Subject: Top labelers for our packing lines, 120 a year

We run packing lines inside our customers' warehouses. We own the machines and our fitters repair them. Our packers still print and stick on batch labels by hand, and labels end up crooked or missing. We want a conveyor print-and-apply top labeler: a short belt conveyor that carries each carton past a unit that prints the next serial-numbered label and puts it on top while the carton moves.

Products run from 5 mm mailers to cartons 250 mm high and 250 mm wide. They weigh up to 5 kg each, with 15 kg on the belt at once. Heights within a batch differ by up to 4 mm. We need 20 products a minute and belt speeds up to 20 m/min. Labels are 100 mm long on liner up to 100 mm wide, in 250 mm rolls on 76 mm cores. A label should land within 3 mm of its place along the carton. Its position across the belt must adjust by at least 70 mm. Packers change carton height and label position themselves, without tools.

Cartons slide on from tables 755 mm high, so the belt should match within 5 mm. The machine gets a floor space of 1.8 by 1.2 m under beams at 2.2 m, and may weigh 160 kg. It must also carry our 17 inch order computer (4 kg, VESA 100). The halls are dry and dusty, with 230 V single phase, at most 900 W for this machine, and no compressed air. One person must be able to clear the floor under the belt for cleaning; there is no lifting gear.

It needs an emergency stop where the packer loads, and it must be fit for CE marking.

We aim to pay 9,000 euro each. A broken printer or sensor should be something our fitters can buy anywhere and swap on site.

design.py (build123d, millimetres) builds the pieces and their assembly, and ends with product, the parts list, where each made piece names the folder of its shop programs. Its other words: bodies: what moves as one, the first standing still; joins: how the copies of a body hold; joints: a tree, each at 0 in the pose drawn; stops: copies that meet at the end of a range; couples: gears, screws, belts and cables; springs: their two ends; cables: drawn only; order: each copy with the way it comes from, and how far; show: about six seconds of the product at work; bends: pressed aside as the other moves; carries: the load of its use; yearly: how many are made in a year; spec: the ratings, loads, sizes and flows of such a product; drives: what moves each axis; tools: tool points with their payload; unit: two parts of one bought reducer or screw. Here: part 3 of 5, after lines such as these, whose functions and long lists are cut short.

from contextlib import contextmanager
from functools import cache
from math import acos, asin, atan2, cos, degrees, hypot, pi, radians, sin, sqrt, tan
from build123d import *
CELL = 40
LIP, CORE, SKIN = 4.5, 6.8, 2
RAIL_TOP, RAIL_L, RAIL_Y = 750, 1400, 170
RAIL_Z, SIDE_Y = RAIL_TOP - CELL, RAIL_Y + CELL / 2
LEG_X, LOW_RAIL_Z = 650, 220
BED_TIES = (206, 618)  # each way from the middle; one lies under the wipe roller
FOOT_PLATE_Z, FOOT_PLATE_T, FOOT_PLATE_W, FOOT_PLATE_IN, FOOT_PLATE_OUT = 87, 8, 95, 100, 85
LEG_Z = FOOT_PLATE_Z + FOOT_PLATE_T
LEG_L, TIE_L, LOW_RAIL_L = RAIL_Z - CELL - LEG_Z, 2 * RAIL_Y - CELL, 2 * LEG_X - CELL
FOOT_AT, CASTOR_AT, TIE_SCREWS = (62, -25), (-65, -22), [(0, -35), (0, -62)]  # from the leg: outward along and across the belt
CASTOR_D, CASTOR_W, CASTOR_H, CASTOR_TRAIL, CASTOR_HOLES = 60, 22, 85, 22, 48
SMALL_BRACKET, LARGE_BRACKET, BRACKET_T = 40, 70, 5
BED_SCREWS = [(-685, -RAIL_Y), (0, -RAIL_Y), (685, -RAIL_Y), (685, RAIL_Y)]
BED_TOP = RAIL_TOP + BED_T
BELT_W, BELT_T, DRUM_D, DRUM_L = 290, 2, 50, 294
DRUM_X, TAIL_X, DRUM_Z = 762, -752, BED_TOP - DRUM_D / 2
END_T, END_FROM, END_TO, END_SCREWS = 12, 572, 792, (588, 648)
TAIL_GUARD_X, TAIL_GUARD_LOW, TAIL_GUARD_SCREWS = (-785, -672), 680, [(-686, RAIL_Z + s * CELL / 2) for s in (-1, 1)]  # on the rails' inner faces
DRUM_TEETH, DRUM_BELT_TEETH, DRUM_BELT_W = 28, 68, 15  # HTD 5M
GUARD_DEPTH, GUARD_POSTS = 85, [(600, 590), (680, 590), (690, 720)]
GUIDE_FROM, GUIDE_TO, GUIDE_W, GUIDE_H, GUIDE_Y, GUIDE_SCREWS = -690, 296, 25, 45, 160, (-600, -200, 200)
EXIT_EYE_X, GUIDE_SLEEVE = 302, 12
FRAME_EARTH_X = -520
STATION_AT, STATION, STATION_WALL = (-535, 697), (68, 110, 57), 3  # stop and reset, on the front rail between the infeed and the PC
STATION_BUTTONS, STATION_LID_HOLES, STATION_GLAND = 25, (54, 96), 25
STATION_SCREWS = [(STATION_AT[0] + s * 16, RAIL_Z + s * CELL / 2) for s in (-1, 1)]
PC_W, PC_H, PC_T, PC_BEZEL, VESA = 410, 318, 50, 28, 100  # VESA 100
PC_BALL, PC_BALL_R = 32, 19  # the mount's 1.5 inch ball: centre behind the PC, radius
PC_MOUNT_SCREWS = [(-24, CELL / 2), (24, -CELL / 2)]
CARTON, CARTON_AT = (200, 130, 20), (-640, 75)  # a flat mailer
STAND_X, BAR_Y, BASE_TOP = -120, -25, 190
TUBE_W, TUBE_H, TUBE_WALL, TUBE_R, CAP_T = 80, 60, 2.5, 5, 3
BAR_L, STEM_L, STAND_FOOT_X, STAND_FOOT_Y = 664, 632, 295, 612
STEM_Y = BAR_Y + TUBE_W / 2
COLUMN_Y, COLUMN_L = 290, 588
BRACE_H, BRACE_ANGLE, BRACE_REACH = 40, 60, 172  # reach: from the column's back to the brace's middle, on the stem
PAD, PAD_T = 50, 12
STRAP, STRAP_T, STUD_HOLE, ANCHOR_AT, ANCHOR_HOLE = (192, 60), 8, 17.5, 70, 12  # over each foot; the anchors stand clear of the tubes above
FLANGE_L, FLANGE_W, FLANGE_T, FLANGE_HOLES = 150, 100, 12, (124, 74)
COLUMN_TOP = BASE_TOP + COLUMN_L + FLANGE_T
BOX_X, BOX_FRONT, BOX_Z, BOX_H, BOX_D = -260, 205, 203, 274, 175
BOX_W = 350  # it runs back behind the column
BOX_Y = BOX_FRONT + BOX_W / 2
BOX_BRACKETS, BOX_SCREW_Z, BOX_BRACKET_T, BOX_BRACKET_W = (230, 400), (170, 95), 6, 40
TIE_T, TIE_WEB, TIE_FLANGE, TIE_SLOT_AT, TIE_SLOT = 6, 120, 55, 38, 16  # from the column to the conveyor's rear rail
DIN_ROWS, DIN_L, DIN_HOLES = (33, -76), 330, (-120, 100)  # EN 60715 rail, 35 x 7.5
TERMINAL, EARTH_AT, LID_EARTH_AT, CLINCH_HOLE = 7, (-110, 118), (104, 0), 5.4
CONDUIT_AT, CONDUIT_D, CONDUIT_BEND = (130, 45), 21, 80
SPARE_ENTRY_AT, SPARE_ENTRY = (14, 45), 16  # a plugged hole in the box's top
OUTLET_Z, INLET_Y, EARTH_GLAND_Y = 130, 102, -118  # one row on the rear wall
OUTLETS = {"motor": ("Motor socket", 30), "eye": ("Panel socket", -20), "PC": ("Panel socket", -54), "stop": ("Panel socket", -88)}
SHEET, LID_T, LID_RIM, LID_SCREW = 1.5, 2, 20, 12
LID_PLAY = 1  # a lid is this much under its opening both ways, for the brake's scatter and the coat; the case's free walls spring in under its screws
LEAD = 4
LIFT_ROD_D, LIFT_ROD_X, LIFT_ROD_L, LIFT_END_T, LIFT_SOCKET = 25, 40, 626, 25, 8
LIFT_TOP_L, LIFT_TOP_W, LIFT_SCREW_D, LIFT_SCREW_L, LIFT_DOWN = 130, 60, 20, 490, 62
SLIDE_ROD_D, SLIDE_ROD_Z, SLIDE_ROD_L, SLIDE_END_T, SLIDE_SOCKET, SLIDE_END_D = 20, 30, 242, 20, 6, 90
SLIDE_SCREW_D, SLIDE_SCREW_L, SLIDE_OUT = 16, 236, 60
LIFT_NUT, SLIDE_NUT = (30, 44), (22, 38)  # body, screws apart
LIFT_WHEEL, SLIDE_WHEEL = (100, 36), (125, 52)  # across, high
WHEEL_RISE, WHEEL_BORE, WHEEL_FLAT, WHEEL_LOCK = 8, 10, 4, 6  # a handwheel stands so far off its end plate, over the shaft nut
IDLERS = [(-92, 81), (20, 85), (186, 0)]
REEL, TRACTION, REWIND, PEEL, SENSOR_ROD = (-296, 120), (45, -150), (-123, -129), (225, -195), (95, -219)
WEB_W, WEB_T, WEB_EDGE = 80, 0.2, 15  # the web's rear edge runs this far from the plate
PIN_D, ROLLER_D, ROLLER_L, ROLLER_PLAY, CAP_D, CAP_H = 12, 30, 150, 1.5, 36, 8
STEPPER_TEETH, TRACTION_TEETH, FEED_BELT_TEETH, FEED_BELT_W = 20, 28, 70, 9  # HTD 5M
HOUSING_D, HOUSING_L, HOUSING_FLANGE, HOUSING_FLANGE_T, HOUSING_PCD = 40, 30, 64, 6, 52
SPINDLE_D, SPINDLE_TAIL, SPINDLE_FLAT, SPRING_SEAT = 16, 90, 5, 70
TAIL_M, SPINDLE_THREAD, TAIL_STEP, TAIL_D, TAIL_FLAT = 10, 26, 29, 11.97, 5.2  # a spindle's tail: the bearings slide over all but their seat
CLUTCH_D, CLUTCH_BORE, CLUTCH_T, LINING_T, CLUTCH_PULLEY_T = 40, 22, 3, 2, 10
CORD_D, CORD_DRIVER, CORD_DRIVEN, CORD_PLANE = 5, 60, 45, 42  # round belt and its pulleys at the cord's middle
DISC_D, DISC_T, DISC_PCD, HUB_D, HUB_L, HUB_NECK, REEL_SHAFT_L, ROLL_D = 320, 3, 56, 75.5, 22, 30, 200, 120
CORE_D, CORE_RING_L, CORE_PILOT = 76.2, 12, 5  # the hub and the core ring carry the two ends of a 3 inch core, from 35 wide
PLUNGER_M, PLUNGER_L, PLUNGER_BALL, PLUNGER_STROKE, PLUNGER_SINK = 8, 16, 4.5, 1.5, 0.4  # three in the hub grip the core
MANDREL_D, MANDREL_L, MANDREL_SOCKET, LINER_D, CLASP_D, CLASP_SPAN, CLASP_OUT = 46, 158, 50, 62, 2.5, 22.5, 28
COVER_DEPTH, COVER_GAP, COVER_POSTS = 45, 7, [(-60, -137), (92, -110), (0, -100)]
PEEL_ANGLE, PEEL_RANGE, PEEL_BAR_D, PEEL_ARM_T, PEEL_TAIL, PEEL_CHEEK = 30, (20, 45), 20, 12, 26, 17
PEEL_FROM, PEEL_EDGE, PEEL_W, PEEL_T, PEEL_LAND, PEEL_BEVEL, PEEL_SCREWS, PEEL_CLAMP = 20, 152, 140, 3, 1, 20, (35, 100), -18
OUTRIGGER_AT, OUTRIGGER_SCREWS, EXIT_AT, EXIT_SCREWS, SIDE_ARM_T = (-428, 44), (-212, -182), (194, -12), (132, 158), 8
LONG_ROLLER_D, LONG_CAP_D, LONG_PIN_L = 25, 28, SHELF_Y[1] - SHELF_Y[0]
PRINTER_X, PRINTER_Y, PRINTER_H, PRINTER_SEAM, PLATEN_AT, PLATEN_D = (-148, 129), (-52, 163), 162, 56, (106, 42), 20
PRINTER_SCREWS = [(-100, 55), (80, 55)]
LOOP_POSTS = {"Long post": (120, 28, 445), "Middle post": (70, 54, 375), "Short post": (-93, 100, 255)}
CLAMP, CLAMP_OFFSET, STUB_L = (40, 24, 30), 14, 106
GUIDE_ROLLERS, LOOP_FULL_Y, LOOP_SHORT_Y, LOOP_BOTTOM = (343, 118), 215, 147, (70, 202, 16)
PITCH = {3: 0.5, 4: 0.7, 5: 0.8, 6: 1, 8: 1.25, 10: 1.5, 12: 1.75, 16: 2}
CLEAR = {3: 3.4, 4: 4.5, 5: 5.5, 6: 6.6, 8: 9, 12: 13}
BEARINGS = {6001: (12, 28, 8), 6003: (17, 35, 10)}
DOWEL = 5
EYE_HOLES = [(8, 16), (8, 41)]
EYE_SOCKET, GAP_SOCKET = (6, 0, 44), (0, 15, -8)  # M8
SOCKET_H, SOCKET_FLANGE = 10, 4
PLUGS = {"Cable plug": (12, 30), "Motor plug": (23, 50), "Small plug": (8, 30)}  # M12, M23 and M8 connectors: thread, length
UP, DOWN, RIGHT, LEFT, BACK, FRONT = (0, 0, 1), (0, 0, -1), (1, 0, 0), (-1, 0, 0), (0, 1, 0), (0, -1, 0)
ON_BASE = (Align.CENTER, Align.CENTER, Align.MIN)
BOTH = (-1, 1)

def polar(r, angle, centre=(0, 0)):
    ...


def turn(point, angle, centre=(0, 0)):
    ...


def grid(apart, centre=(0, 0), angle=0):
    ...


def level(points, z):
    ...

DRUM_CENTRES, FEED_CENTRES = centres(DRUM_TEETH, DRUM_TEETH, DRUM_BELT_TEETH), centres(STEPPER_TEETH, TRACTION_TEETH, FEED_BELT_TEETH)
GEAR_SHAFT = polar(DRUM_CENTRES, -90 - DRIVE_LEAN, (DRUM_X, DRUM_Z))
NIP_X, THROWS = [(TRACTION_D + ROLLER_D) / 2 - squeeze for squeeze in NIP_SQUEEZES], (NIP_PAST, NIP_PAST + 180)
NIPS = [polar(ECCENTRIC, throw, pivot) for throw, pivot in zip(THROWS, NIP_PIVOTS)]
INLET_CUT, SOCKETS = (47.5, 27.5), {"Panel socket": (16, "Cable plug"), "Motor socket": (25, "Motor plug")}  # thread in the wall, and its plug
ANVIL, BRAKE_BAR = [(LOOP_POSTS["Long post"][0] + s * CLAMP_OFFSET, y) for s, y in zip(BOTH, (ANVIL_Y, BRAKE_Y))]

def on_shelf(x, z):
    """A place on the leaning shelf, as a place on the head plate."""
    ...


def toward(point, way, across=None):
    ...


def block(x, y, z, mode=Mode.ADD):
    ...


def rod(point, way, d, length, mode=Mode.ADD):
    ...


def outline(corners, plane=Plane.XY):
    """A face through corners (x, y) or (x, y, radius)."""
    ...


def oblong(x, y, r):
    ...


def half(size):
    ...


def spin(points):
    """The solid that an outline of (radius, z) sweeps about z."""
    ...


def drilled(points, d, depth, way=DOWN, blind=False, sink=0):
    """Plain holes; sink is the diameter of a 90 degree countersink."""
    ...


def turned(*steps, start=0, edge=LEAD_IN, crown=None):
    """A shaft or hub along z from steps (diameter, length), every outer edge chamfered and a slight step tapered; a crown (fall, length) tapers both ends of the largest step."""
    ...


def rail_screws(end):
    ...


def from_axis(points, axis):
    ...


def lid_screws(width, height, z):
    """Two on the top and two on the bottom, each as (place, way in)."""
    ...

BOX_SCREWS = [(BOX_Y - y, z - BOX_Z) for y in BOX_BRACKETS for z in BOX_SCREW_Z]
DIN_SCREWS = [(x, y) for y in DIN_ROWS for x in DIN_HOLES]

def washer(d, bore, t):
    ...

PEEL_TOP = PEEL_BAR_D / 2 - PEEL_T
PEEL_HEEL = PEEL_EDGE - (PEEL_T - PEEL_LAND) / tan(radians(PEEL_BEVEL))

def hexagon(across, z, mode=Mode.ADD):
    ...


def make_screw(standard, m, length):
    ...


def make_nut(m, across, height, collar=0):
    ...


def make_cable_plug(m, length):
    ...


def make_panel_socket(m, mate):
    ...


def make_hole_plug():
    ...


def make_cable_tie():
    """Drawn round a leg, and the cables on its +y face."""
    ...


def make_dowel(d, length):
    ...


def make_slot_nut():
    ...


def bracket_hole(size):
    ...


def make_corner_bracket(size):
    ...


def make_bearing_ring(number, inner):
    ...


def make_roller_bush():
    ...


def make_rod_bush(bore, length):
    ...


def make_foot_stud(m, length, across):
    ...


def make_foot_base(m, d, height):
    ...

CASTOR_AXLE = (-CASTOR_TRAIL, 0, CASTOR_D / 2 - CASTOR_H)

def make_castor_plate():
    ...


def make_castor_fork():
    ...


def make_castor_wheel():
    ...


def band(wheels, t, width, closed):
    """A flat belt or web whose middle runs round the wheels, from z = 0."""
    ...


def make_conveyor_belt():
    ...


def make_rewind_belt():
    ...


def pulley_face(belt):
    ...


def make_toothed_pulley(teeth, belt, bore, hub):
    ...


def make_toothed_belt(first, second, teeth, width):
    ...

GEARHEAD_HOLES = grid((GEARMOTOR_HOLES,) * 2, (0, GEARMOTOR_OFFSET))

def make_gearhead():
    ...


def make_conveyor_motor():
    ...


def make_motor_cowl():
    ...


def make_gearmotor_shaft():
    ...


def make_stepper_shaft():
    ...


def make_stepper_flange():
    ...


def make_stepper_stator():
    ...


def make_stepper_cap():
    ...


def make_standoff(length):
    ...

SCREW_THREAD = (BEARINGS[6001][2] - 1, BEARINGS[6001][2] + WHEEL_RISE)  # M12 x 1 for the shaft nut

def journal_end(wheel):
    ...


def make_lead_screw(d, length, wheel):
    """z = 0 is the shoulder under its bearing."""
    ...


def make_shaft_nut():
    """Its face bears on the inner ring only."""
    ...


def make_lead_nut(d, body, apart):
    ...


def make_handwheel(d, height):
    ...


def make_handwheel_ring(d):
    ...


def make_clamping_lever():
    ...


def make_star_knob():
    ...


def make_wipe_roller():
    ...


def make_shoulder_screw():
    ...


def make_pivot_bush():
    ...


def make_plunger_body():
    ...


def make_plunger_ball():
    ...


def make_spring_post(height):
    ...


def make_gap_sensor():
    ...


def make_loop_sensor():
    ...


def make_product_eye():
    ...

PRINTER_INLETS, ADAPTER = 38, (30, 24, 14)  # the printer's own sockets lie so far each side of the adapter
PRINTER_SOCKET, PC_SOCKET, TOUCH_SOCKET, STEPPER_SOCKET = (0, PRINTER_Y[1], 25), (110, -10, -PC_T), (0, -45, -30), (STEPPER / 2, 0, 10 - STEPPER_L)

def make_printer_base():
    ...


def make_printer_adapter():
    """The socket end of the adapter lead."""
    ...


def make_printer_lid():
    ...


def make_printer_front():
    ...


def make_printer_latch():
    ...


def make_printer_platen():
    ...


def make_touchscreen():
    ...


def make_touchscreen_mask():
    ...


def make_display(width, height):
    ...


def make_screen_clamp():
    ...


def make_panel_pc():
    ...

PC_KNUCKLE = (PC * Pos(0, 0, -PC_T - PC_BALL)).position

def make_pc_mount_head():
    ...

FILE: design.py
def make_pc_mount_arm():
    """Its origin is the middle of the foot, on the rail's face."""
    ball = Vector(0, PC_KNUCKLE.Y + SIDE_Y, PC_KNUCKLE.Z - RAIL_Z)
    with BuildPart() as arm:
        extrude(Plane.XZ * oblong(half(76), half(70), 6), amount=BRACKET_T)
        rod((0, -BRACKET_T, 8), FRONT, 28, 26)
        rod((0, -20, 8), ball - Vector(0, -20, 8), 12, (ball - Vector(0, -20, 8)).length)
        with Locations(ball):
            Sphere(PC_BALL_R - 0.02)
        drilled([(x, 0, z) for x, z in PC_MOUNT_SCREWS], CLEAR[6], BRACKET_T, FRONT)
    return arm.part


def make_din_rail():
    side = [(13.5, 0), (13.5, 6.5), (17.5, 6.5), (17.5, 7.5), (12.5, 7.5), (12.5, 1)]
    with BuildPart() as rail:
        extrude(outline(side + [(-y, z) for y, z in side[::-1]], Plane.YZ.offset(-DIN_L / 2)), amount=DIN_L, dir=RIGHT)
        drilled([(x, 0, 1) for x in DIN_HOLES], CLEAR[4], 1)
    return rail.part


def make_din_unit(width, height, depth):
    """A case with a stepped front and rows of terminals; its foot snaps behind the rail's lips."""
    with BuildPart() as unit:
        block(half(width), half(height), (4, depth - 14))
        block(half(width), half(height - 26), (depth - 14, depth))
        block(half(width), half(35.2), (6.4, 7.5), Mode.SUBTRACT)
        block(half(width), half(34), (4, 6.4), Mode.SUBTRACT)
        with Locations(*[(0, s * (height / 2 - 6.5), depth - 14) for s in BOTH]):
            with GridLocations(TERMINAL, 0, width // TERMINAL, 1):
                Cylinder(2, 6, mode=Mode.SUBTRACT)
    return unit.part


def make_insert():
    with BuildPart() as insert:
        add(spin([(2, 0), (2.5, 0), (2.5, -5), (2, -5)]))
    return insert.part


def make_clinch_nut():
    with BuildPart() as nut:
        add(spin([(2, -0.9), (2.7, -0.9), (2.7, 0), (3.95, 0), (3.95, 2), (2, 2)]))
    return nut.part


def make_mains_inlet():
    with BuildPart() as inlet:
        block(half(51.5), half(31), (0, 3))
        block(half(47.2), half(27.2), (-26, 0))
        block(half(20), half(28.5), (-4, -SHEET - 0.1))  # the snaps
        block((-22, -5), half(23), (-14, 3), Mode.SUBTRACT)
        block((7, 21), half(20), (3, 6))
    return inlet.part


def make_gland(m, bore, across, height):
    with BuildPart() as gland:
        hexagon(across, (0, 5))
        add(spin([(0, -9), (m / 2, -9), (m / 2, 5), (across / 2, 5), (across / 2, height - 3), (across / 2 - 3, height), (0, height)]))
        rod((0, 0, -9), UP, bore, height + 9, Mode.SUBTRACT)
    return gland.part


def make_stop_body():
    with BuildPart() as body:
        add(spin([(0, -16), (11, -16), (11, 0), (14.75, 0), (14.75, 11), (7.1, 11), (7.1, -6), (0, -6)]))
    return body.part


def make_stop_head():
    with BuildPart() as head:
        add(spin([(0, -1), (7, -1), (7, 20), (20, 22), (20, 33), (14, 38), (0, 39)]))
    return head.part


def make_stop_contacts():
    with BuildPart() as contacts:
        block(half(30), half(40), (-47, -12))
        rod((0, 0, -12), DOWN, 22, 4, Mode.SUBTRACT)
    return contacts.part


def make_reset_body():
    with BuildPart() as body:
        add(spin([(0, -16), (11, -16), (11, 0), (14.75, 0), (14.75, 9), (12.5, 11), (11.35, 11), (11.35, 1), (0, 1)]))
    return body.part


def make_reset_head():
    with BuildPart() as head:
        turned((22.5, 6), start=5, edge=0.8)
    return head.part


def make_station_box():
    width, height, depth = STATION
    with BuildPart() as box:
        extrude(oblong(half(width), half(height), 6), amount=depth)
        block(half(width - 2 * STATION_WALL), half(height - 24), (STATION_WALL, depth), Mode.SUBTRACT)
        block(half(width - 24), half(height - 2 * STATION_WALL), (STATION_WALL, depth), Mode.SUBTRACT)
        for point in level(grid(STATION_LID_HOLES), depth):
            rod(point, DOWN, 4, 12, Mode.SUBTRACT)
        drilled(level(from_axis(STATION_SCREWS, STATION_AT), STATION_WALL), CLEAR[6], STATION_WALL)
        drilled([(0, -height / 2, STATION_GLAND)], 12.2, STATION_WALL, BACK)
    return box.part


def make_station_lid():
    with BuildPart() as cover:
        extrude(oblong(half(STATION[0]), half(STATION[1]), 6), amount=STATION_WALL)
        chamfer(cover.edges().group_by(Axis.Z)[-1], 1)
        drilled([(0, s * STATION_BUTTONS, STATION_WALL) for s in BOTH], 22.3, STATION_WALL)
        drilled(level(grid(STATION_LID_HOLES), STATION_WALL), CLEAR[4], STATION_WALL)
    return cover.part


def on_peel(x, y):
    return turn((x, y), -PEEL_ANGLE, PEEL)


GUIDES = [(LOOP_POSTS["Long post"][0] + s * CLAMP_OFFSET, y) for s, y in zip((1, -1), GUIDE_ROLLERS)]


def make_label_web():
    """From the roll through printer, loop, brake and first nip, round the peel edge, and back through the second nip to the rewind."""
    r = ROLLER_D / 2
    wheels = [(*REEL, ROLL_D / 2), (*on_shelf(*OUTRIGGER_AT), LONG_ROLLER_D / 2), (*on_shelf(*PLATEN_AT), PLATEN_D / 2), (*on_shelf(*EXIT_AT), LONG_ROLLER_D / 2),
              (*LOOP_BOTTOM[:2], -LOOP_BOTTOM[2]), (*GUIDES[0], r), (*ANVIL, PIN_D / 2), (*GUIDES[1], -r), (*IDLERS[2], r), (*NIPS[1], -r), (*PEEL, PEEL_BAR_D / 2),
              (*on_peel(PEEL_EDGE - 0.5, PEEL_BAR_D / 2 - 0.5), 0.75), (*on_peel(PEEL_HEEL, PEEL_TOP + 1), 1.1),
              (*TRACTION, NIP_X[0] - r - 0.3), (*NIPS[0], -r), (*REWIND, LINER_D / 2)]
    return band([(x, y, r + (0.5 if r > 0 else -0.5) * (WEB_T + 0.02)) for x, y, r in wheels], WEB_T, WEB_W, False)


def make_liner_roll():
    with BuildPart() as roll:
        Cylinder(LINER_D / 2, WEB_W, align=ON_BASE)
        rod((0, 0, 0), UP, MANDREL_D, WEB_W, Mode.SUBTRACT)
        rod((CLASP_SPAN, 0, 0), UP, CLASP_D + 1, WEB_W, Mode.SUBTRACT)
    return roll.part


def make_carton():
    with BuildPart() as carton:
        Box(*CARTON, align=ON_BASE)
    return carton.part


# ---------------------------------------------------------------- pieces
ALU, PROFILE, STEEL, C45, INOX, POM = "aluminium 6061-T6", "aluminium 6063-T6", "mild steel S235", "steel C45", "stainless steel 304", "acetal (POM)"
BLUE, PALE = "#1560c0 paint", "#dcdcd8 paint"
PIECES, MAKERS = {}, {}


def made(material, finish, *names, **more):
    for name in names:
        folder = name.lower().replace(" ", "_")
        PIECES[name], MAKERS[name] = {"folder": folder, "material": material, "finish": finish, **more}, (globals()["make_" + folder],)


def bought(name, sold_as, maker, *sizes, **more):
    PIECES[name], MAKERS[name] = {"bought": sold_as, **more}, (maker, *sizes)


def thread(d, start, end, male=False, pitch=None):
    return {"male": male, "d": d, "pitch": pitch or PITCH[d], "from": start, "to": end}


def socket_thread(point, way, d=12):
    return [thread(d, point, tuple(Vector(point) + Vector(way) * SOCKET_H), True, 1)]


def deep(d, points, depth):
    return [thread(d, (x, y, z), (x, y, z + depth)) for x, y, z in points]


made(PROFILE, "anodised aluminium", "Side rail", "Leg", "Cross tie", "Lower rail", "Upright", "Shelf beam")
made(ALU, "anodised aluminium", "Drive plate", "Motor plate", "Front tail plate", "Rear tail plate", "Tail drum", "Axle spacer", "Lift foot", "Lift top", "Carriage", "Slide flange",
     "Slide block", "Head plate", "Idler roller", "Long roller", "Bridge plate", "Bearing housing", "Rewind driver", "Clutch pulley", "Reel hub", "Peel arm", "Wipe arm",
     "Sensor arm", "Shelf", "Outrigger", "Exit bracket", "Post foot", "Cross clamp", "Screen arm", "Screen bar", "Eye holder", "Lift stop", "Core ring")
made(ALU, "#1c1c1e anodised aluminium", "Rewind mandrel", "Clamp hub", "Slide end", "Slide stop")
made(ALU, "#6478b4 anodised aluminium", "Nip roller")
made(STEEL, "zinc steel", "Foot plate", "Floor strap")
made(STEEL, BLUE, "Base bar", "Base stem", "Column", "Brace", "Tube cap", "Foot pad", "Column flange", "Box bracket", "Stand tie")
made(C45, "zinc steel", "Drive drum", "Tail axle", "Traction shaft", "Nip eccentric")
made(C45, "zinc steel", "Reel shaft", "Rewind shaft", threads=[thread(TAIL_M, (0, 0, -SPINDLE_TAIL), (0, 0, SPINDLE_THREAD - SPINDLE_TAIL), True)])
made("hardened shaft steel", "chrome", "Lift rod", "Slide rod", "Sensor rod")
made("stainless steel 303", "stainless steel", "Idler pin", "Guide pin", "Long pin", "Bridge post", "Peel bar", "Wipe pin", "Sensor stub", "Brake anvil", "Brake bar", *LOOP_POSTS)
made(INOX, "brushed stainless steel", "Slider bed", "Drive guard", "Guard lip", "Eye bracket", "Belt cover", "Cover wall", "Bearing retainer", "Peel plate", "Clutch plate", "Screen case", "Screen lid",
     "Tail guard", "Disc ring")
made("steel DC01", PALE, "Control box", "Control box lid")
made(POM, "#f2eedc plastic", "Side guide")
made(POM, "black plastic", "Idler cap", "Outrigger cap", "Web collar")
made("PA12", "black plastic", "Nip lever")
made("acrylic", "#1478e6 clear", "Reel disc")
made("rubber NBR", "#5064a0 rubber", "Traction sleeve")
made("cork", "cork", "Friction disc")
made("felt", "grey felt", "Drag washer", "Brake pad")
made("stainless spring steel 301", "stainless steel", "Brake leaf", flexible=True)
made("spring steel", "zinc steel", "Clutch spring", "Drag spring", "Wipe spring")
made(INOX, "stainless steel", "Liner clasp", flexible=True)

STANDARD = {"cap": "ISO4762", "button": "ISO7380", "sunk": "ISO10642", "set": "ISO4026"}
bought("Earth stud", "ISO7380 M4x6", make_screw, "ISO7380", 4, 6)
bought("Nut M12", "ISO4032 M12", make_nut, 12, 18, 10.8)
bought("Nut M16", "ISO4032 M16", make_nut, 16, 24, 14.8)
bought("Lock nut M10", "ISO7040 M10", make_nut, 10, 16, 8.4, 3)
bought("Shaft nut", "self-locking slotted shaft nut M12 x 1, 21 x 7.6", make_shaft_nut, material="steel", finish="zinc steel", grams=10, threads=[thread(12, (0, 0, 0), (0, 0, 7.6), False, 1)])
bought("Lock nut M6", "ISO7040 M6", make_nut, 6, 10, 5.2, 1.8)
bought("Washer M6", "ISO7089 M6", washer, 12, 6.4, 1.6)
bought("Heavy washer", "heavy washer DIN 7349, 6.4 x 17 x 3", washer, 17, 6.4, 3, material="steel", finish="zinc steel", grams=4.6)
bought("Frame earth stud", "ISO7380 M6x14", make_screw, "ISO7380", 6, 14)
bought("Washer M10", "ISO7089 M10", washer, 20, 10.5, 2)
bought("Wave washer", "light wave spring washer 8.4 x 16 x 0.2, free height 1.2, 20 N at 0.5", washer, 16, 8.4, 0.5, material="spring steel", finish="blackened steel", grams=0.4, flexible=True)
bought("Clinch nut", "CLINCH M4", make_clinch_nut)
bought("Insert M4", "INSERT M4x5", make_insert)
bought("Dowel", "hardened dowel pin ISO 8734, 5 m6 x 20", make_dowel, DOWEL, 20, material="hardened steel", finish="ground steel", grams=3.1)
bought("Large washer M6", "large washer ISO 7093 M6, 6.4 x 18 x 1.6", washer, 18, 6.4, 1.6, material="steel", finish="zinc steel", grams=2.8)
bought("Large washer M5", "large washer ISO 7093 M5, 5.3 x 15 x 1.2", washer, 15, 5.3, 1.2, material="steel", finish="zinc steel", grams=1.5)
bought("Guide sleeve", "compression sleeve 6.4 x 9 x 12, steel", washer, 9, 6.4, GUIDE_SLEEVE, material="steel", finish="zinc steel", grams=3)
PULLEY_SPACER, BEARING_SPACER = CORD_PLANE - CLUTCH_PULLEY_T // 2 - HOUSING_L, HOUSING_L - 2 * BEARINGS[6001][2]

for name, length in (("Spacer ring", PULLEY_SPACER), ("Bearing spacer", BEARING_SPACER)):
    bought(name, f"spacer ring 12 x 17 x {length}, steel", washer, 17, 12.1, length, material="steel", finish="steel", grams=round(0.88 * length, 1))
bought("Slot nut", "T-slot nut for profile, slot 8, M6, drop-in with ball, steel", make_slot_nut, material="mild steel", finish="zinc steel", grams=13.8, threads=deep(6, [(0, 0, 1.2)], -7.6))
for name, size, grams in (("Small bracket", SMALL_BRACKET, 35), ("Large bracket", LARGE_BRACKET, 95)):
    bought(name, f"die-cast corner bracket {size} x {size} for 40 profile", make_corner_bracket, size, material="aluminium A380", finish="aluminium", grams=grams)
for number in BEARINGS:
    bought(f"Bearing {number} inner", f"BEARING {number}", make_bearing_ring, number, True)
    bought(f"Bearing {number} outer", f"BEARING {number}", make_bearing_ring, number, False)
bought("Roller bush", "flanged plain bush 12 x 14 x 12, flange 20, plastic", make_roller_bush, material="filled pa6 with solid lubricant", finish="dark grey plastic", grams=0.9)
bought("Pivot bush", "flanged plain bush 8 x 10 x 9.5, flange 15, plastic", make_pivot_bush, material="filled pa6 with solid lubricant", finish="dark grey plastic", grams=0.5)
for name, d, length, grams in (("Lift bush", LIFT_ROD_D, 25, 24), ("Slide bush", SLIDE_ROD_D, 20, 15)):
    bought(name, f"wrapped plain bush {d} x {d + 3} x {length}, steel, bronze and PTFE", make_rod_bush, d, length, material="bronze", finish="bronze", grams=grams)
FEET = {"Conveyor foot": (12, 100, 17, 80, 28, 110, 60), "Stand foot": (16, 120, 22, 100, 32, 230, 110)}  # thread, stud, spanner, base, height, grams of stud and base
for name, (m, stud, across, d, height, stud_grams, base_grams) in FEET.items():
    sold = f"levelling foot M{m} x {stud}, steel base {d}"
    bought(f"{name} stud", sold, make_foot_stud, m, stud, across, material="steel", finish="zinc steel", grams=stud_grams, threads=[thread(m, (0, 0, 0), (0, 0, stud), True)])
    bought(f"{name} base", sold, make_foot_base, m, d, height, material="steel", finish="#7d7a72 steel", grams=base_grams)
CASTOR = "swivel castor, top plate 60 x 60, wheel 60 x 22 nylon, 85 high, 60 kg"
bought("Castor plate", CASTOR, make_castor_plate, material="steel", finish="zinc steel", grams=86)
bought("Castor fork", CASTOR, make_castor_fork, material="steel", finish="zinc steel", grams=110)
bought("Castor wheel", CASTOR, make_castor_wheel, material="PA6", finish="#e6dcbe plastic", grams=50)
bought("Conveyor belt", "flat conveyor belt, PVC on polyester, 290 x 2 x 3190, closed by a hinge lacing", make_conveyor_belt, material="rubber", finish="#26262a rubber", grams=2100,
       flexible=True)
bought("Rewind belt", "round drive belt 5 mm, polyurethane, endless, 475 long", make_rewind_belt, material="TPU", finish="green", grams=11)
bought("Drum belt", "timing belt HTD 5M, 15 wide, endless, 340 long, 68 teeth", make_toothed_belt, DRUM_TEETH, DRUM_TEETH, DRUM_BELT_TEETH, DRUM_BELT_W, material="rubber", finish="black rubber", grams=18, flexible=True)
bought("Feed belt", "timing belt HTD 5M, 9 wide, endless, 350 long, 70 teeth", make_toothed_belt, STEPPER_TEETH, TRACTION_TEETH, FEED_BELT_TEETH, FEED_BELT_W, material="rubber", finish="black rubber", grams=11, flexible=True)
for name, teeth, belt, bore, hub, grams in (("Drum pulley", DRUM_TEETH, DRUM_BELT_W, 15, 32, 85), ("Stepper pulley", STEPPER_TEETH, FEED_BELT_W, 14, 26, 32), ("Traction pulley", TRACTION_TEETH, FEED_BELT_W, 12, 26, 62)):
    bought(name, f"timing pulley HTD 5M, {teeth} teeth, {belt} mm belt, bore {bore}", make_toothed_pulley, teeth, belt, bore, hub, material="aluminium 6061", finish="aluminium", grams=grams,
           threads=[thread(5, (bore / 2, 0, pulley_face(belt) + 5), (hub / 2, 0, pulley_face(belt) + 5))])
GEARED = "induction gear motor 230 V 90 W with tachogenerator and capacitor, 90 square, 10:1, 140 rpm, 5.2 N m"
bought("Gearhead", GEARED, make_gearhead, material="aluminium", finish="#b9b29c paint", grams=1400, threads=deep(6, level(GEARHEAD_HOLES, 0), -16))
bought("Conveyor motor", GEARED, make_conveyor_motor, material="steel", finish="#b9b29c paint", grams=3000)
bought("Motor cowl", GEARED, make_motor_cowl, material="steel", finish="#23262e paint", grams=200)
bought("Gearmotor shaft", GEARED, make_gearmotor_shaft, material="steel", finish="ground steel", grams=100)
STEPPING = "hybrid stepper motor NEMA 34, 86 x 118, shaft 14 with flat, 5 A, 8.5 N m"
bought("Stepper flange", STEPPING, make_stepper_flange, material="aluminium", finish="aluminium", grams=170)
bought("Stepper stator", STEPPING, make_stepper_stator, material="laminated steel", finish="black paint", grams=3200)
bought("Stepper cap", STEPPING, make_stepper_cap, material="aluminium", finish="#8c8c8c paint", grams=210, threads=socket_thread(STEPPER_SOCKET, RIGHT))
bought("Stepper shaft", STEPPING, make_stepper_shaft, material="steel", finish="ground steel", grams=80)
for name, length in (("Guard standoff", GUARD_DEPTH), ("Cover standoff", COVER_DEPTH)):
    bought(name, f"hexagon standoff M5 x {length}, male and female, steel", make_standoff, length, material="steel", finish="zinc steel", grams=round(0.42 * length),
           threads=[thread(5, (0, 0, 0), (0, 0, -8), True), *deep(5, [(0, 0, length)], -12)])
for name, d, length, nut, wheel, grams in (("Lift", LIFT_SCREW_D, LIFT_SCREW_L, LIFT_NUT, LIFT_WHEEL, (1000, 150)), ("Slide", SLIDE_SCREW_D, SLIDE_SCREW_L, SLIDE_NUT, SLIDE_WHEEL, (330, 80))):
    sold = f"self-locking trapezoidal lead screw Tr{d} x {LEAD}, {length} long, end machined, with flanged bronze nut"
    bought(f"{name} screw", sold, make_lead_screw, d, length, wheel, material="steel C45", finish="steel", grams=grams[0],
           threads=[thread(12, (0, 0, SCREW_THREAD[0]), (0, 0, SCREW_THREAD[1]), True, 1), *deep(5, [(0, 0, journal_end(wheel))], -12)])
    bought(f"{name} nut", sold, make_lead_nut, d, *nut, material="bronze", finish="bronze", grams=grams[1])
    sold = f"solid disc handwheel {wheel[0]}, bore {WHEEL_BORE}, with revolving handle"
    bought(f"{name} handwheel", sold, make_handwheel, *wheel, material="bakelite", finish="black plastic", grams=2.6 * wheel[0], threads=[thread(5, (WHEEL_BORE / 2, 0, WHEEL_LOCK), (16, 0, WHEEL_LOCK))])
    bought(f"{name} handwheel ring", sold, make_handwheel_ring, wheel[0], material="aluminium", finish="aluminium", grams=5)
bought("Clamping lever", "adjustable clamping lever M6 x 16, lever 63 mm, zinc", make_clamping_lever, material="zinc", finish="black paint", grams=77, threads=[thread(6, (0, 0, 0), (0, 0, -16), True)])
bought("Star knob", "star knob 32, M6x20 stud, DIN 6336", make_star_knob, material="PA6-GF30", finish="black plastic", grams=16, threads=[thread(6, (0, 0, 0), (0, 0, -20), True)])
bought("Wipe roller", "sponge labeling roller 32 x 130 on a plain-bearing core, bore 10", make_wipe_roller, material="foam", finish="#2c2c2c rubber", grams=40)
bought("Shoulder screw", "shoulder screw 8 x 10, M6, ISO 7379, 12.9", make_shoulder_screw, material="alloy steel 12.9", finish="blackened steel", grams=11, threads=[thread(6, (0, 0, 0), (0, 0, -11), True)])
PLUNGER = "ball plunger M8 x 16, slot, steel, 15 to 30 N"
bought("Plunger body", PLUNGER, make_plunger_body, material="mild steel", finish="blackened steel", grams=4.8, threads=[thread(PLUNGER_M, (0, 0, -PLUNGER_L), (0, 0, 0), True)])
bought("Plunger ball", PLUNGER, make_plunger_ball, material="hardened steel", finish="ground steel", grams=0.4)
for name, height in (("Short spring post", 12), ("Long spring post", 24)):
    bought(name, f"headed spring anchor post M4, {height} high", make_spring_post, height, material="steel", finish="zinc steel", grams=3, threads=[thread(4, (0, 0, 0), (0, 0, -7), True)])
bought("Gap sensor", "fork label sensor 24 V 30 mA, 3 mm gap, teach button, M8 socket", make_gap_sensor, material="ABS", finish="#e8e8e8 plastic", grams=30,
       threads=deep(3, [(0, -3, 0), (0, 9, 0)], -8) + socket_thread(GAP_SOCKET, BACK, 8))
bought("Loop sensor", "photoelectric sensor 24 V 20 mA with background suppression, range adjustable to 150, smooth barrel 12 x 50 with M12 socket", make_loop_sensor, material="brass", finish="nickel", grams=25,
       threads=socket_thread((0, 0, SOCKET_H), DOWN))
bought("Product eye", "diffuse photoelectric sensor 24 V 25 mA, range 300, adjustable, 11 x 20 x 31, M8 socket", make_product_eye, material="ABS", finish="#23232d plastic", grams=15,
       threads=[thread(3, (0, *hole), (11, *hole)) for hole in EYE_HOLES] + socket_thread(EYE_SOCKET, UP, 8))
PRINTER = "desktop thermal-transfer label printer 24 V 60 W, 104 mm, 203 dpi, 150 mm/s, with platen motor, Wi-Fi and pause input"
bought("Printer base", PRINTER, make_printer_base, material="ABS", finish="#1c1c22 plastic", grams=1500, threads=deep(4, level(PRINTER_SCREWS, 0), 10))
bought("Printer lid", PRINTER, make_printer_lid, material="ABS", finish="#1c1c22 plastic", grams=850)
bought("Printer front", PRINTER, make_printer_front, material="ABS", finish="#928e96 plastic", grams=60)
bought("Printer latch", PRINTER, make_printer_latch, material="ABS", finish="#626264 plastic", grams=6)
bought("Printer platen", PRINTER, make_printer_platen, material="rubber", finish="black rubber", grams=60)
bought("Printer adapter", "adapter lead, M12 socket to the plugs of the printer's own power socket and pause input", make_printer_adapter, material="PA6", finish="black plastic", grams=40,
       threads=socket_thread((0, 0, ADAPTER[2]), UP))
TOUCH = "7 inch touch panel 24 V 6 W, cut-out 192 x 138"
bought("Touchscreen", TOUCH, make_touchscreen, material="ABS", finish="#a4a4a4 plastic", grams=480, threads=deep(4, [(s * 80, 0, -30) for s in BOTH], 10) + socket_thread(TOUCH_SOCKET, DOWN))
bought("Touchscreen mask", TOUCH, make_touchscreen_mask, material="PET", finish="#3c3c48 plastic", grams=8)
bought("Touchscreen display", TOUCH, make_display, 161.8, 93.8, material="glass", finish="#e4f6fa plastic", grams=40)
for (name, (m, plug_)), rating, grams in zip(SOCKETS.items(), ("63 V 12 A", "6 poles and earth, 250 V 10 A"), (5, 30)):
    mate, length = PLUGS[plug_]
    bought(plug_, f"keyed round plug M{mate} x 1, moulded on its cable, {rating}", make_cable_plug, mate, length, material="PA6", finish="black plastic", grams=grams,
           threads=[thread(mate, (0, 0, 1), (0, 0, SOCKET_H), False, 1)])
    sold = f"keyed round panel socket M{mate} x 1 with shrouded contacts, {rating}"
    bought(name, sold, make_panel_socket, m, mate, material="PA6", finish="black plastic", grams=grams,
           threads=[thread(m, (0, 0, 0), (0, 0, -9), True, 1.5), thread(mate, (0, 0, SOCKET_FLANGE), (0, 0, SOCKET_FLANGE + SOCKET_H), True, 1)])
    bought(f"{name} nut", sold, make_nut, m, m + 5, 5, material="PA6", finish="black plastic", grams=2, threads=[thread(m, (0, 0, 0), (0, 0, 5), False, 1.5)])
bought("Small plug", "keyed round plug M8 x 1, moulded on its cable, 30 V 3 A", make_cable_plug, *PLUGS["Small plug"], material="PA6", finish="black plastic", grams=4,
       threads=[thread(8, (0, 0, 1), (0, 0, SOCKET_H), False, 1)])
bought("Hole plug", "hole plug 16 mm, flat head 20, panel 0.8 to 3.2", make_hole_plug, material="PA66", finish="black plastic", grams=1)
bought("Cable tie", "cable tie 4.8 x 250, nylon, 220 N", make_cable_tie, material="PA66", finish="white plastic", grams=1.7, flexible=True)
bought("Screen clamp", "panel clamp for touch panel, M4", make_screen_clamp, material="steel", finish="zinc steel", grams=20)
COMPUTER = "17 inch panel PC 24 V 40 W with Wi-Fi aerial, VESA 100"
bought("Panel PC", COMPUTER, make_panel_pc, material="aluminium", finish="#141416 paint", grams=3800, threads=deep(4, level(grid((VESA, VESA)), -PC_T), 10) + socket_thread(PC_SOCKET, DOWN))
bought("Panel PC display", COMPUTER, make_display, PC_W - 2 * PC_BEZEL - 2.4, PC_H - 2 * PC_BEZEL - 2.4, material="glass", finish="#e6f2fc plastic", grams=200)
bought("PC mount arm", "VESA 100 ball mount, 10 kg", make_pc_mount_arm, material="aluminium", finish="black paint", grams=205)
bought("PC mount head", "VESA 100 ball mount, 10 kg", make_pc_mount_head, material="aluminium", finish="black paint", grams=230, threads=[thread(6, (0, PC_BALL_R, -PC_BALL), (0, PC_BALL_R + 12, -PC_BALL))])
bought("DIN rail", f"DIN rail EN 60715 35 x 7.5, {DIN_L} long", make_din_rail, material="steel", finish="zinc steel", grams=114)
DIN_UNITS = {  # sold as, row, place on the rail, (width, height, depth), grams; the supplies have 15 free beside them, 40 above and 20 below
    "Breaker": ("miniature circuit breaker 230 V 10 A, 2 poles, DIN rail", 0, -145, (36, 84, 76), 210),
    "Safety relay": ("safety relay 24 V 2 W with monitored manual reset, three safety contacts 230 V 6 A and one signal contact, DIN rail", 0, -100, (45, 90, 114), 300),
    "Speed controller": ("DIN rail speed controller for a 230 V 90 W gear motor with tachogenerator, 0 to 10 V set-point, speed pulse output", 0, -47, (45, 100, 104), 200),
    "Supply 24 V": ("DIN rail power supply 230 V to 24 V 150 W, 6.3 A, class I", 0, 11, (40, 125, 114), 600),
    "Supply 48 V": ("DIN rail power supply 230 V to 48 V 240 W, 5 A, class I", 0, 78, (63, 125, 114), 1000),
    "Stepper drive": ("microstepping stepper driver 48 V 5.6 A, DIN rail", 0, 143, (34, 118, 84), 320),
    "PLC": ("compact PLC 24 V 8 W, 8 inputs with counter, 6 outputs with pulse output, 0 to 10 V output, Ethernet, DIN rail", 1, -113, (100, 90, 80), 400),
    "Earth terminals": ("DIN rail earth terminal blocks 2.5 mm2, bonded through the rail", 1, -15, (56, 50, 48), 130),
    "Terminal row": ("DIN rail terminal blocks 2.5 mm2, 24 A, bridged", 1, 50, (42, 50, 48), 60),
    "Fuse terminals": ("DIN rail fuse terminal blocks, bridged on one side, with fuses 5 x 20 of 0.5, 1.6, 2.5 and 3.15 A", 1, 135, (35, 56, 56), 70)}
for name, (sold, _, _, size, grams) in DIN_UNITS.items():
    bought(name, sold, make_din_unit, *size, material="PC-ABS V0", finish="light grey plastic", grams=grams)
bought("Mains inlet", "IEC C14 inlet 250 V 10 A with two-pole switch and 6.3 A slow fuse, snap-in", make_mains_inlet, material="PA6 V0", finish="black plastic", grams=28)
GLANDS = {"Small gland": ("cable gland M12 x 1.5, cable 3.5 to 7 mm", 12, 7, 15, 20), "Large gland": ("cable gland M25 x 1.5 with multiple insert", 25, 19, 30, 24), "Conduit gland": ("conduit fitting 21, M28 x 1.5", 28, 22, 33, 10)}
for name, (sold, m, *sizes) in GLANDS.items():
    bought(name, sold, make_gland, m, *sizes, material="PA6", finish="black plastic", grams=m * 0.6, threads=[thread(m, (0, 0, 0), (0, 0, -9), True, 1.5)])
    bought(f"{name} nut", sold, make_nut, m, m + 5, 5, material="PA6", finish="black plastic", grams=2, threads=[thread(m, (0, 0, 0), (0, 0, 5), False, 1.5)])
BUTTONS = {"Stop button": ("latching mushroom emergency stop switch 24 V 2 A for a 22 mm hole, two break contacts", make_stop_body, make_stop_head, "red", 14, 5),
           "Reset button": ("industrial push button 22 mm, momentary, flush, one make contact, 24 V 2 A", make_reset_body, make_reset_head, "blue", 2.5, 4)}  # grams of the head, travel
for name, (sold, body, head, colour, grams, _) in BUTTONS.items():
    bought(f"{name} body", sold, body, material="PA6", finish="black plastic", grams=14, threads=[thread(22, (0, 0, -13), (0, 0, -0.5), True, 1.5)])
    bought(f"{name} head", sold, head, material="PA6", finish=f"{colour} plastic", grams=grams)
    bought(f"{name} nut", sold, washer, 29, 22, 6, material="PA6", finish="grey plastic", grams=4, threads=[thread(22, (0, 0, 0), (0, 0, 6), False, 1.5)])
    bought(f"{name} contacts", sold, make_stop_contacts, material="PA6", finish="grey plastic", grams=28)
ENCLOSURE = "die-cast push-button enclosure 68 x 110 x 60, two 22 mm holes"
bought("Station box", ENCLOSURE, make_station_box, material="aluminium A380", finish="grey paint", grams=260, threads=deep(4, level(grid(STATION_LID_HOLES), STATION[2]), -12))
bought("Station lid", ENCLOSURE, make_station_lid, material="aluminium A380", finish="yellow paint", grams=52)
bought("Label roll", "roll of self-adhesive labels, 80 wide on a 76 core", washer, ROLL_D, CORE_D, WEB_W, material="paper", finish="white", grams=480, prop=True)
bought("Label web", "label web on its liner, 80 wide", make_label_web, material="paper", finish="white", grams=35, prop=True, flexible=True)
bought("Liner roll", "spent liner, wound up", make_liner_roll, material="paper", finish="#f4f0e0", grams=90, prop=True)
bought("Carton", "flat carton 200 x 130 x 20", make_carton, material="card", finish="#c8a06e", grams=150, prop=True)


# ---------------------------------------------------------------- assembly, in its order
PLACES, BODIES, JOINS, JOINTS, ORDER = {}, {"frame": []}, [], [], []
BENCHES = [ORDER]
FLIP = Rot(180, 0, 0)
FACING = Rot(90, 0, 0)  # a plate that stands along the belt, its top toward the operator


def neat(vector):
    return [round(v, 5) + 0.0 for v in vector]


def way_of(place, local=UP):
    return neat((place * Pos(local)).position - place.position)


def copy_of(piece, place, on):
    PLACES.setdefault(piece, []).append(place)
    name = f"{piece}-{len(PLACES[piece])}"
    BODIES.setdefault(on, []).append(name)
    return name


def fit(piece, *places, on="frame", way=None, travel=40, **how):
    """Puts copies in, each along its own z unless way says otherwise."""
    names, steps = [copy_of(piece, place, on) for place in places], {}
    for name, place in zip(names, places):
        steps.setdefault(tuple(neat(way) if way else way_of(place)), []).append(name)
    BENCHES[-1].extend({"put": put, **(how or {"from": list(source), "travel": travel})} for source, put in steps.items())
    return names


def fit_unit(*parts, way, travel=40):
    """Puts in the parts of one bought unit together: each is (piece, place, body)."""
    names = [copy_of(*part) for part in parts]
    BENCHES[-1].append({"put": names, "from": neat(way), "travel": travel})
    return names


@contextmanager
def aside(name, way=UP, travel=100):
    """Builds a group on the bench, then puts it in."""
    BENCHES.append([])
    yield
    ORDER.append({"group": name, "steps": BENCHES.pop()})
    BENCHES[-1].append({"put": ["@" + name], "from": neat(way), "travel": travel})


def screws(kind, m, length, places, on="frame", travel=2, **how):
    """Set screws, and screws in anything that turns or holds a roller, go in with medium thread locker; those through the acrylic discs go in dry."""
    name = f"{kind.title()} screw M{m}x{length}"
    bought(name, f"{STANDARD[kind]} M{m}x{length}", make_screw, STANDARD[kind], m, length, finish="zinc steel")
    return fit(name, *places, on=on, travel=length + travel, **how)


def set_screw(m, length, place, radius, on="frame"):
    """Its tip bears on a shaft or flat at that radius along the place's x."""
    return screws("set", m, length, [place * toward((radius + length, 0, 0), RIGHT)], on, 12)


def washered(kind, length, places, on="frame", travel=10):
    """M6 screws on washers, in slots or on plastics."""
    fit("Washer M6", *places, on=on, travel=travel)
    screws(kind, 6, length, [place * Pos(0, 0, 1.6) for place in places], on, travel - 8)


def spots(frame, points, z=0, flip=False):
    return [frame * Pos(x, y, z) * (FLIP if flip else Pos()) for x, y in points]


def join(kind, first, *others):
    JOINS.extend([first, other, kind] for other in others)


def hinge(name, on, place, **more):
    """A joint about the place's z, for the body of the same name."""
    JOINTS.append({"name": name, "type": "hinge", "on": on, "moves": name, "at": neat(place.position), "axis": way_of(place), **more})


def bearing(number, place, housing, on, turning, side=UP, travel=15):
    """Presses a bearing into its housing; gives the inner ring."""
    outer, inner = fit_unit((f"Bearing {number} outer", place, on), (f"Bearing {number} inner", place, turning), way=way_of(place, side), travel=travel)
    join("press", housing, outer)
    return inner


def profile_with_nuts(piece, place, length, nuts, way, travel, on="frame"):
    """A profile with its slot nuts slid in; each nut is given as a place on the profile's face, z outward and x along the slot."""
    with aside(f"{piece} {len(PLACES.get(piece, [])) + 1} with nuts", way, travel):
        names = fit(piece, place, on=on)
        fit("Slot nut", *[nut * Pos(0, 0, -LIP) for nut in nuts], on=on, way=way_of(place), travel=length + 30)
    return names[0]


def levelling_foot(name, x, y):
    place = Pos(x, y, FEET[name][4])
    return fit_unit((f"{name} stud", place, "frame"), (f"{name} base", place, "frame"), way=DOWN, travel=60)


def gland(name, place, wall, on="frame"):
    fit(name, place, on=on, travel=15)
    fit(f"{name} nut", place * Pos(0, 0, -wall) * FLIP, on=on, travel=12)


def clinch_lid(cover, place, width, height, on="frame"):
    """The nuts inside a lid's rim."""
    rim = [place * toward(point, way) * Pos(0, 0, LID_T) for point, way in lid_screws(width, height - 2 * SHEET - LID_PLAY, LID_SCREW)]
    join("press", cover, *fit("Clinch nut", *rim, on=on, travel=10))


def plug(place, on, travel=15, piece="Cable plug"):
    """Screws a plug on its socket; gives the last two corners of its cable."""
    fit(piece, place, on=on, travel=travel)
    return [(on, (place * Pos(0, 0, PLUGS[piece][1] + out)).position) for out in (22, 0)]


PRESSED = []


def button(name, joint, place, wall, on):
    """A button in a panel, with its joint and its stop."""
    travel = BUTTONS[name][-1]
    body, head = fit_unit((f"{name} body", place, on), (f"{name} head", place, joint), way=way_of(place))
    fit(f"{name} nut", place * Pos(0, 0, -wall) * FLIP, on=on)
    fit(f"{name} contacts", place, on=on, way=way_of(place, DOWN))
    JOINTS.append({"name": joint, "type": "slide", "on": on, "moves": joint, "at": neat(place.position), "axis": way_of(place, DOWN), "range": [0, travel]})
    PRESSED.append({"joint": joint, "at": travel, "between": [head, body]})


def bracket_seats(place, size):
    """Where a corner bracket's two screws enter the profiles: on the lying one and on the standing one."""
    return place * Pos(bracket_hole(size), 0, 0), place * toward((0, 0, bracket_hole(size)), RIGHT, UP)


def corner_brackets(name, size, places):
    for place in places:
        fit(name, place, way=way_of(place, (0.7071, 0, 0.7071)), travel=30)
        screws("cap", 6, 16, [s * Pos(0, 0, BRACKET_T) for s in bracket_seats(place, size)], travel=size)


# The stand is welded (MIG, fillets), coated, and set on its feet.
STAND_FEET = [(STAND_X - STAND_FOOT_X, BAR_Y), (STAND_X + STAND_FOOT_X, BAR_Y), (STAND_X, STAND_FOOT_Y)]
BASE_Z = BASE_TOP - TUBE_H / 2
STAND_TIE = toward((STAND_X + TUBE_W / 2, SIDE_Y, RAIL_Z), RIGHT, BACK)
STAND_TIE_SCREWS = [(STAND_X + TUBE_W / 2 + TIE_SLOT_AT, RAIL_Z + s * CELL / 2) for s in BOTH]
with aside("stand"):
    bar, = fit("Base bar", toward((STAND_X, BAR_Y, BASE_Z), RIGHT, BACK))
    stem, = fit("Base stem", toward((STAND_X, STEM_Y, BASE_Z), BACK, LEFT))
    column, = fit("Column", Pos(STAND_X, COLUMN_Y, BASE_TOP))
    brace, = fit("Brace", toward((STAND_X, COLUMN_Y + TUBE_H / 2 + BRACE_REACH, BASE_TOP), (0, *polar(1, 180 - BRACE_ANGLE)), (0, *polar(1, 90 - BRACE_ANGLE))), way=(0, 0.7071, 0.7071))
    caps = fit("Tube cap", *[toward((STAND_X + s * BAR_L / 2, BAR_Y, BASE_Z), (s, 0, 0), BACK) for s in BOTH], toward((STAND_X, STEM_Y + STEM_L, BASE_Z), BACK, RIGHT))
    pads = fit("Foot pad", *spots(Pos(), STAND_FEET, BASE_TOP - TUBE_H, True))
    flange, = fit("Column flange", Pos(STAND_X, COLUMN_Y, COLUMN_TOP - FLANGE_T))
    hangers = fit("Box bracket", *spots(Pos(), [(BOX_X, y) for y in BOX_BRACKETS], BASE_TOP + BOX_BRACKET_T, True), way=LEFT, travel=80)
    join("weld", bar, stem, *caps[:2], *pads[:2])
    join("weld", stem, column, brace, caps[2], pads[2], *hangers)
    join("weld", column, brace, flange, *fit("Stand tie", STAND_TIE))
    for x, y in STAND_FEET:
        with aside(f"stand foot at {x}", DOWN, 50):
            levelling_foot("Stand foot", x, y)
            strap_top = Pos(x, y, FEET["Stand foot"][4] + STRAP_T)
            fit("Floor strap", strap_top * Rot(0, 0, 90 * (y == BAR_Y)) * FLIP, way=UP, travel=130)  # its two M10 anchors, chosen for the floor, are left undrawn
            fit("Nut M16", strap_top, Pos(x, y, BASE_TOP - TUBE_H - PAD_T - 14.8), travel=130)

# Control box
BOX = toward((BOX_X, BOX_Y, BOX_Z), LEFT, FRONT)


def on_rear_wall(y):
    return BOX * toward((-BOX_W / 2, y, OUTLET_Z), LEFT, BACK)


with aside("control box", LEFT):
    box, = fit("Control box", BOX)
    join("press", box, *fit("Clinch nut", *spots(BOX, DIN_SCREWS + [EARTH_AT], 0, True)))
    gland("Conduit gland", BOX * toward((CONDUIT_AT[0], BOX_H / 2, CONDUIT_AT[1]), BACK), SHEET)
    join("snap", box, *fit("Hole plug", BOX * toward((SPARE_ENTRY_AT[0], BOX_H / 2, SPARE_ENTRY_AT[1]), BACK), travel=12))
screws("button", 6, 8, spots(BOX, BOX_SCREWS, SHEET))
din_rails = fit("DIN rail", *spots(BOX, [(0, y) for y in DIN_ROWS], SHEET), travel=BOX_D + 10)
screws("button", 4, 6, spots(BOX, DIN_SCREWS, SHEET + 1))
fit("Earth stud", BOX * Pos(*EARTH_AT, SHEET), travel=10)
for name, (_, row, x, *_) in DIN_UNITS.items():
    join("snap", din_rails[row], *fit(name, BOX * Pos(x, DIN_ROWS[row], SHEET), travel=BOX_D + 10))
gland("Small gland", on_rear_wall(EARTH_GLAND_Y), SHEET)
for piece, y in OUTLETS.values():
    gland(piece, on_rear_wall(y), SHEET)
join("snap", box, *fit("Mains inlet", on_rear_wall(INLET_Y)))
BOX_LID = BOX * Pos(0, 0, BOX_D) * FLIP
with aside("control box lid", LEFT, 40):
    cover, = fit("Control box lid", BOX_LID)
    clinch_lid(cover, BOX_LID, BOX_W, BOX_H)
    join("press", cover, *fit("Clinch nut", BOX_LID * Pos(LID_EARTH_AT) * FLIP, travel=10))
    fit("Earth stud", BOX_LID * Pos(*LID_EARTH_AT, LID_T), travel=10)
LID_SCREW_PLACES = [BOX * toward(point, tuple(-v for v in way)) for point, way in lid_screws(BOX_W, BOX_H, BOX_D - LID_SCREW)]
screws("button", 4, 8, LID_SCREW_PLACES)

# Conveyor frame
LOW_BRACKETS = {(i, j): toward((i * (LEG_X - CELL / 2), j * RAIL_Y, LOW_RAIL_Z + CELL / 2), UP, (-i, 0, 0)) for i in BOTH for j in BOTH}
TOP_BRACKETS = {(i, j): toward((i * LEG_X, j * TIE_L / 2, RAIL_Z - 2 * CELL), DOWN, (0, -j, 0)) for i in BOTH for j in BOTH}
CASTOR_TURNS = {(-1, -1): 150, (-1, 1): 20, (1, -1): 60, (1, 1): 20}
for i in BOTH:
    with aside(f"end frame {i}"):
        def under(j, point, i=i):
            return i * (LEG_X + point[0]), j * (RAIL_Y + point[1])
        profile_with_nuts("Cross tie", toward((i * LEG_X, -TIE_L / 2, LEG_Z + CELL / 2), BACK, RIGHT), TIE_L,
                          [toward((*under(j, p), LEG_Z), DOWN, (0, -j, 0)) for j in BOTH for p in TIE_SCREWS], UP, 50)
        for j in BOTH:
            fit("Foot plate", toward((*under(j, (0, 0)), FOOT_PLATE_Z if i == j else LEG_Z), (0, 0, i * j), (i, 0, 0)), way=DOWN)
            screws("cap", 6, 18, spots(Pos(), [under(j, p) for p in TIE_SCREWS], FOOT_PLATE_Z, True))
            profile_with_nuts("Leg", Pos(*under(j, (0, 0)), LEG_Z), LEG_L, [bracket_seats(LOW_BRACKETS[i, j], SMALL_BRACKET)[1], bracket_seats(TOP_BRACKETS[i, j], LARGE_BRACKET)[1]], UP, 60)
            screws("cap", 8, 25, spots(Pos(), [under(j, (0, 0))], FOOT_PLATE_Z, True))
            swivel, fork, wheel = Pos(*under(j, CASTOR_AT), FOOT_PLATE_Z), f"castor {len(JOINTS) // 2 + 1}", f"castor wheel {len(JOINTS) // 2 + 1}"
            trailing = swivel * Rot(0, 0, CASTOR_TURNS[i, j])
            fit_unit(("Castor plate", swivel, "frame"), ("Castor fork", trailing, fork), ("Castor wheel", trailing, wheel), way=DOWN)
            hinge(fork, "frame", swivel)
            hinge(wheel, fork, trailing * toward(CASTOR_AXLE, BACK))
            for x, y in grid((CASTOR_HOLES, CASTOR_HOLES)):
                screws("button", 6, 10, spots(swivel, [(x, y)], -2, True), path=[[0, 0, -11], [2 * x, 2 * y, 0]])
            levelling_foot("Conveyor foot", *under(j, FOOT_AT))
            fit("Nut M12", Pos(*under(j, FOOT_AT), LEG_Z))
        profile_with_nuts("Cross tie", toward((i * LEG_X, -TIE_L / 2, RAIL_Z - 1.5 * CELL), BACK, RIGHT), TIE_L, [bracket_seats(TOP_BRACKETS[i, j], LARGE_BRACKET)[0] for j in BOTH], UP, 50)
        corner_brackets("Large bracket", LARGE_BRACKET, [TOP_BRACKETS[i, j] for j in BOTH])
FRAME_EARTH = toward((FRAME_EARTH_X, SIDE_Y, LOW_RAIL_Z), BACK, RIGHT)
for j in BOTH:
    profile_with_nuts("Lower rail", toward((-LOW_RAIL_L / 2, j * RAIL_Y, LOW_RAIL_Z), RIGHT, BACK), LOW_RAIL_L,
                      [bracket_seats(LOW_BRACKETS[i, j], SMALL_BRACKET)[0] for i in BOTH] + [FRAME_EARTH] * (j > 0), UP, 500)
fit("Heavy washer", FRAME_EARTH, travel=10)  # on a spot scraped bare; the earth wires' ring lugs are left undrawn
fit("Frame earth stud", FRAME_EARTH * Pos(0, 0, 3), travel=16)
corner_brackets("Small bracket", SMALL_BRACKET, LOW_BRACKETS.values())
PC_FOOT = Pos(PC_KNUCKLE.X, -SIDE_Y, RAIL_Z)
EYE = Pos(EXIT_EYE_X, RAIL_Y, BED_TOP)
TOP_NUTS = BED_SCREWS + [(x, RAIL_Y) for x in (*GUIDE_SCREWS, EXIT_EYE_X + 20)]
screws("button", 8, 20, spots(Pos(), grid((2 * LEG_X, 2 * RAIL_Y)), RAIL_Z - CELL + LIP))  # the rails slide over these heads
for j in BOTH:
    side = rail_screws(-1) + rail_screws(1) + (STAND_TIE_SCREWS if j > 0 else STATION_SCREWS + [(PC_KNUCKLE.X + x, RAIL_Z + z) for x, z in PC_MOUNT_SCREWS])
    profile_with_nuts("Side rail", toward((-j * RAIL_L / 2, j * RAIL_Y, RAIL_Z), (j, 0, 0), (0, j, 0)), RAIL_L,
                      [toward((x, j * SIDE_Y, z), (0, j, 0), (x if abs(x) > END_SCREWS[0] else -x, 0, 0)) for x, z in side]
                      + [toward((x, y, RAIL_TOP), UP, (x or 1, 0, 0)) for x, y in TOP_NUTS if y * j > 0], RIGHT, RAIL_L + 20)
for x in [i * x for x in BED_TIES for i in BOTH]:
    with aside(f"bed tie at {x}", (x / abs(x), 0, 0), RAIL_L / 2 + CELL - abs(x)):
        fit("Cross tie", toward((x, -TIE_L / 2, RAIL_TOP - CELL / 2), BACK, RIGHT))
        screws("button", 8, 20, [toward((x, j * (TIE_L / 2 + LIP), RAIL_TOP - CELL / 2), (0, j, 0)) for j in BOTH])
TAIL_GUARD_SEATS = {j: [toward((x, j * TIE_L / 2, z), (0, -j, 0), LEFT) for x, z in TAIL_GUARD_SCREWS] for j in BOTH}
fit("Slot nut", *[place * Pos(0, 0, -LIP) for j in BOTH for place in TAIL_GUARD_SEATS[j]], way=LEFT, travel=50)
washered("cap", 18, [toward((x, SIDE_Y + TIE_T, z), BACK) for x, z in STAND_TIE_SCREWS])
fit("Slider bed", Pos(0, 0, RAIL_TOP))
screws("button", 6, 12, spots(Pos(), BED_SCREWS, BED_TOP))


# Drums, belt and drive
def beside(x, y, z):
    return Pos(x, y, z) * FACING


def end_screws(points, j):
    screws("cap", 6, 16, [toward((x, j * (SIDE_Y + BRACKET_T), z), (0, j, 0)) for x, z in points])


DRIVE = toward((DRUM_X, 0, DRUM_Z), BACK, (GEAR_SHAFT[0] - DRUM_X, 0, GEAR_SHAFT[1] - DRUM_Z))  # x points to the gearhead's shaft
DRUM, GEAR = DRIVE * Rot(0, 0, 90), DRIVE * Pos(DRUM_CENTRES, 0, 0) * Rot(0, 0, 90)
TAIL = toward((TAIL_X, 0, DRUM_Z), BACK, LEFT)
with aside("drive plate", FRONT):
    plate, = fit("Drive plate", beside(DRUM_X, -SIDE_Y, DRUM_Z))
    front_ring = bearing(6003, DRUM * Pos(0, 0, -SIDE_Y - BEARINGS[6003][2]), plate, "frame", "drum")
end_screws(rail_screws(1), -1)
fit("Front tail plate", beside(TAIL_X, -SIDE_Y, DRUM_Z))
end_screws(rail_screws(-1), -1)
drum, = fit("Drive drum", DRUM, on="drum", travel=60)
with aside("tail drum", BACK, 60):
    tail_drum, = fit("Tail drum", TAIL, on="tail drum")
    seats = [TAIL * end * Pos(0, 0, DRUM_L / 2 - BEARINGS[6003][2]) for end in (FLIP, Pos())]
    first_ring = bearing(6003, seats[0], tail_drum, "tail drum", "frame")
    join("press", *fit("Tail axle", TAIL, travel=2 * SIDE_Y + 20), first_ring, bearing(6003, seats[1], tail_drum, "tail drum", "frame", travel=70))
    fit("Axle spacer", *[TAIL * end * Pos(0, 0, DRUM_L / 2) for end in (Pos(), FLIP)], travel=60)
for j in BOTH:
    fit("Tail guard", beside(0, j * (TIE_L - SHEET) / 2 + SHEET / 2, 0), way=DOWN, travel=75)
    screws("button", 6, 12, [place * Pos(0, 0, SHEET) for place in TAIL_GUARD_SEATS[j]], path=[[0, -14 * j, 0], [0, 0, -100]])
fit("Conveyor belt", beside(0, BELT_W / 2, DRUM_Z), in_place="threaded")  # drawn round the drums and closed with its lacing's pin
fit("Rear tail plate", toward((TAIL_X, SIDE_Y, DRUM_Z), BACK, LEFT))
end_screws(rail_screws(-1), 1)
screws("cap", 6, 50, [toward((-END_TO, j * (SIDE_Y + END_T / 2), DRUM_Z), LEFT) for j in BOTH])  # they tension and track the belt
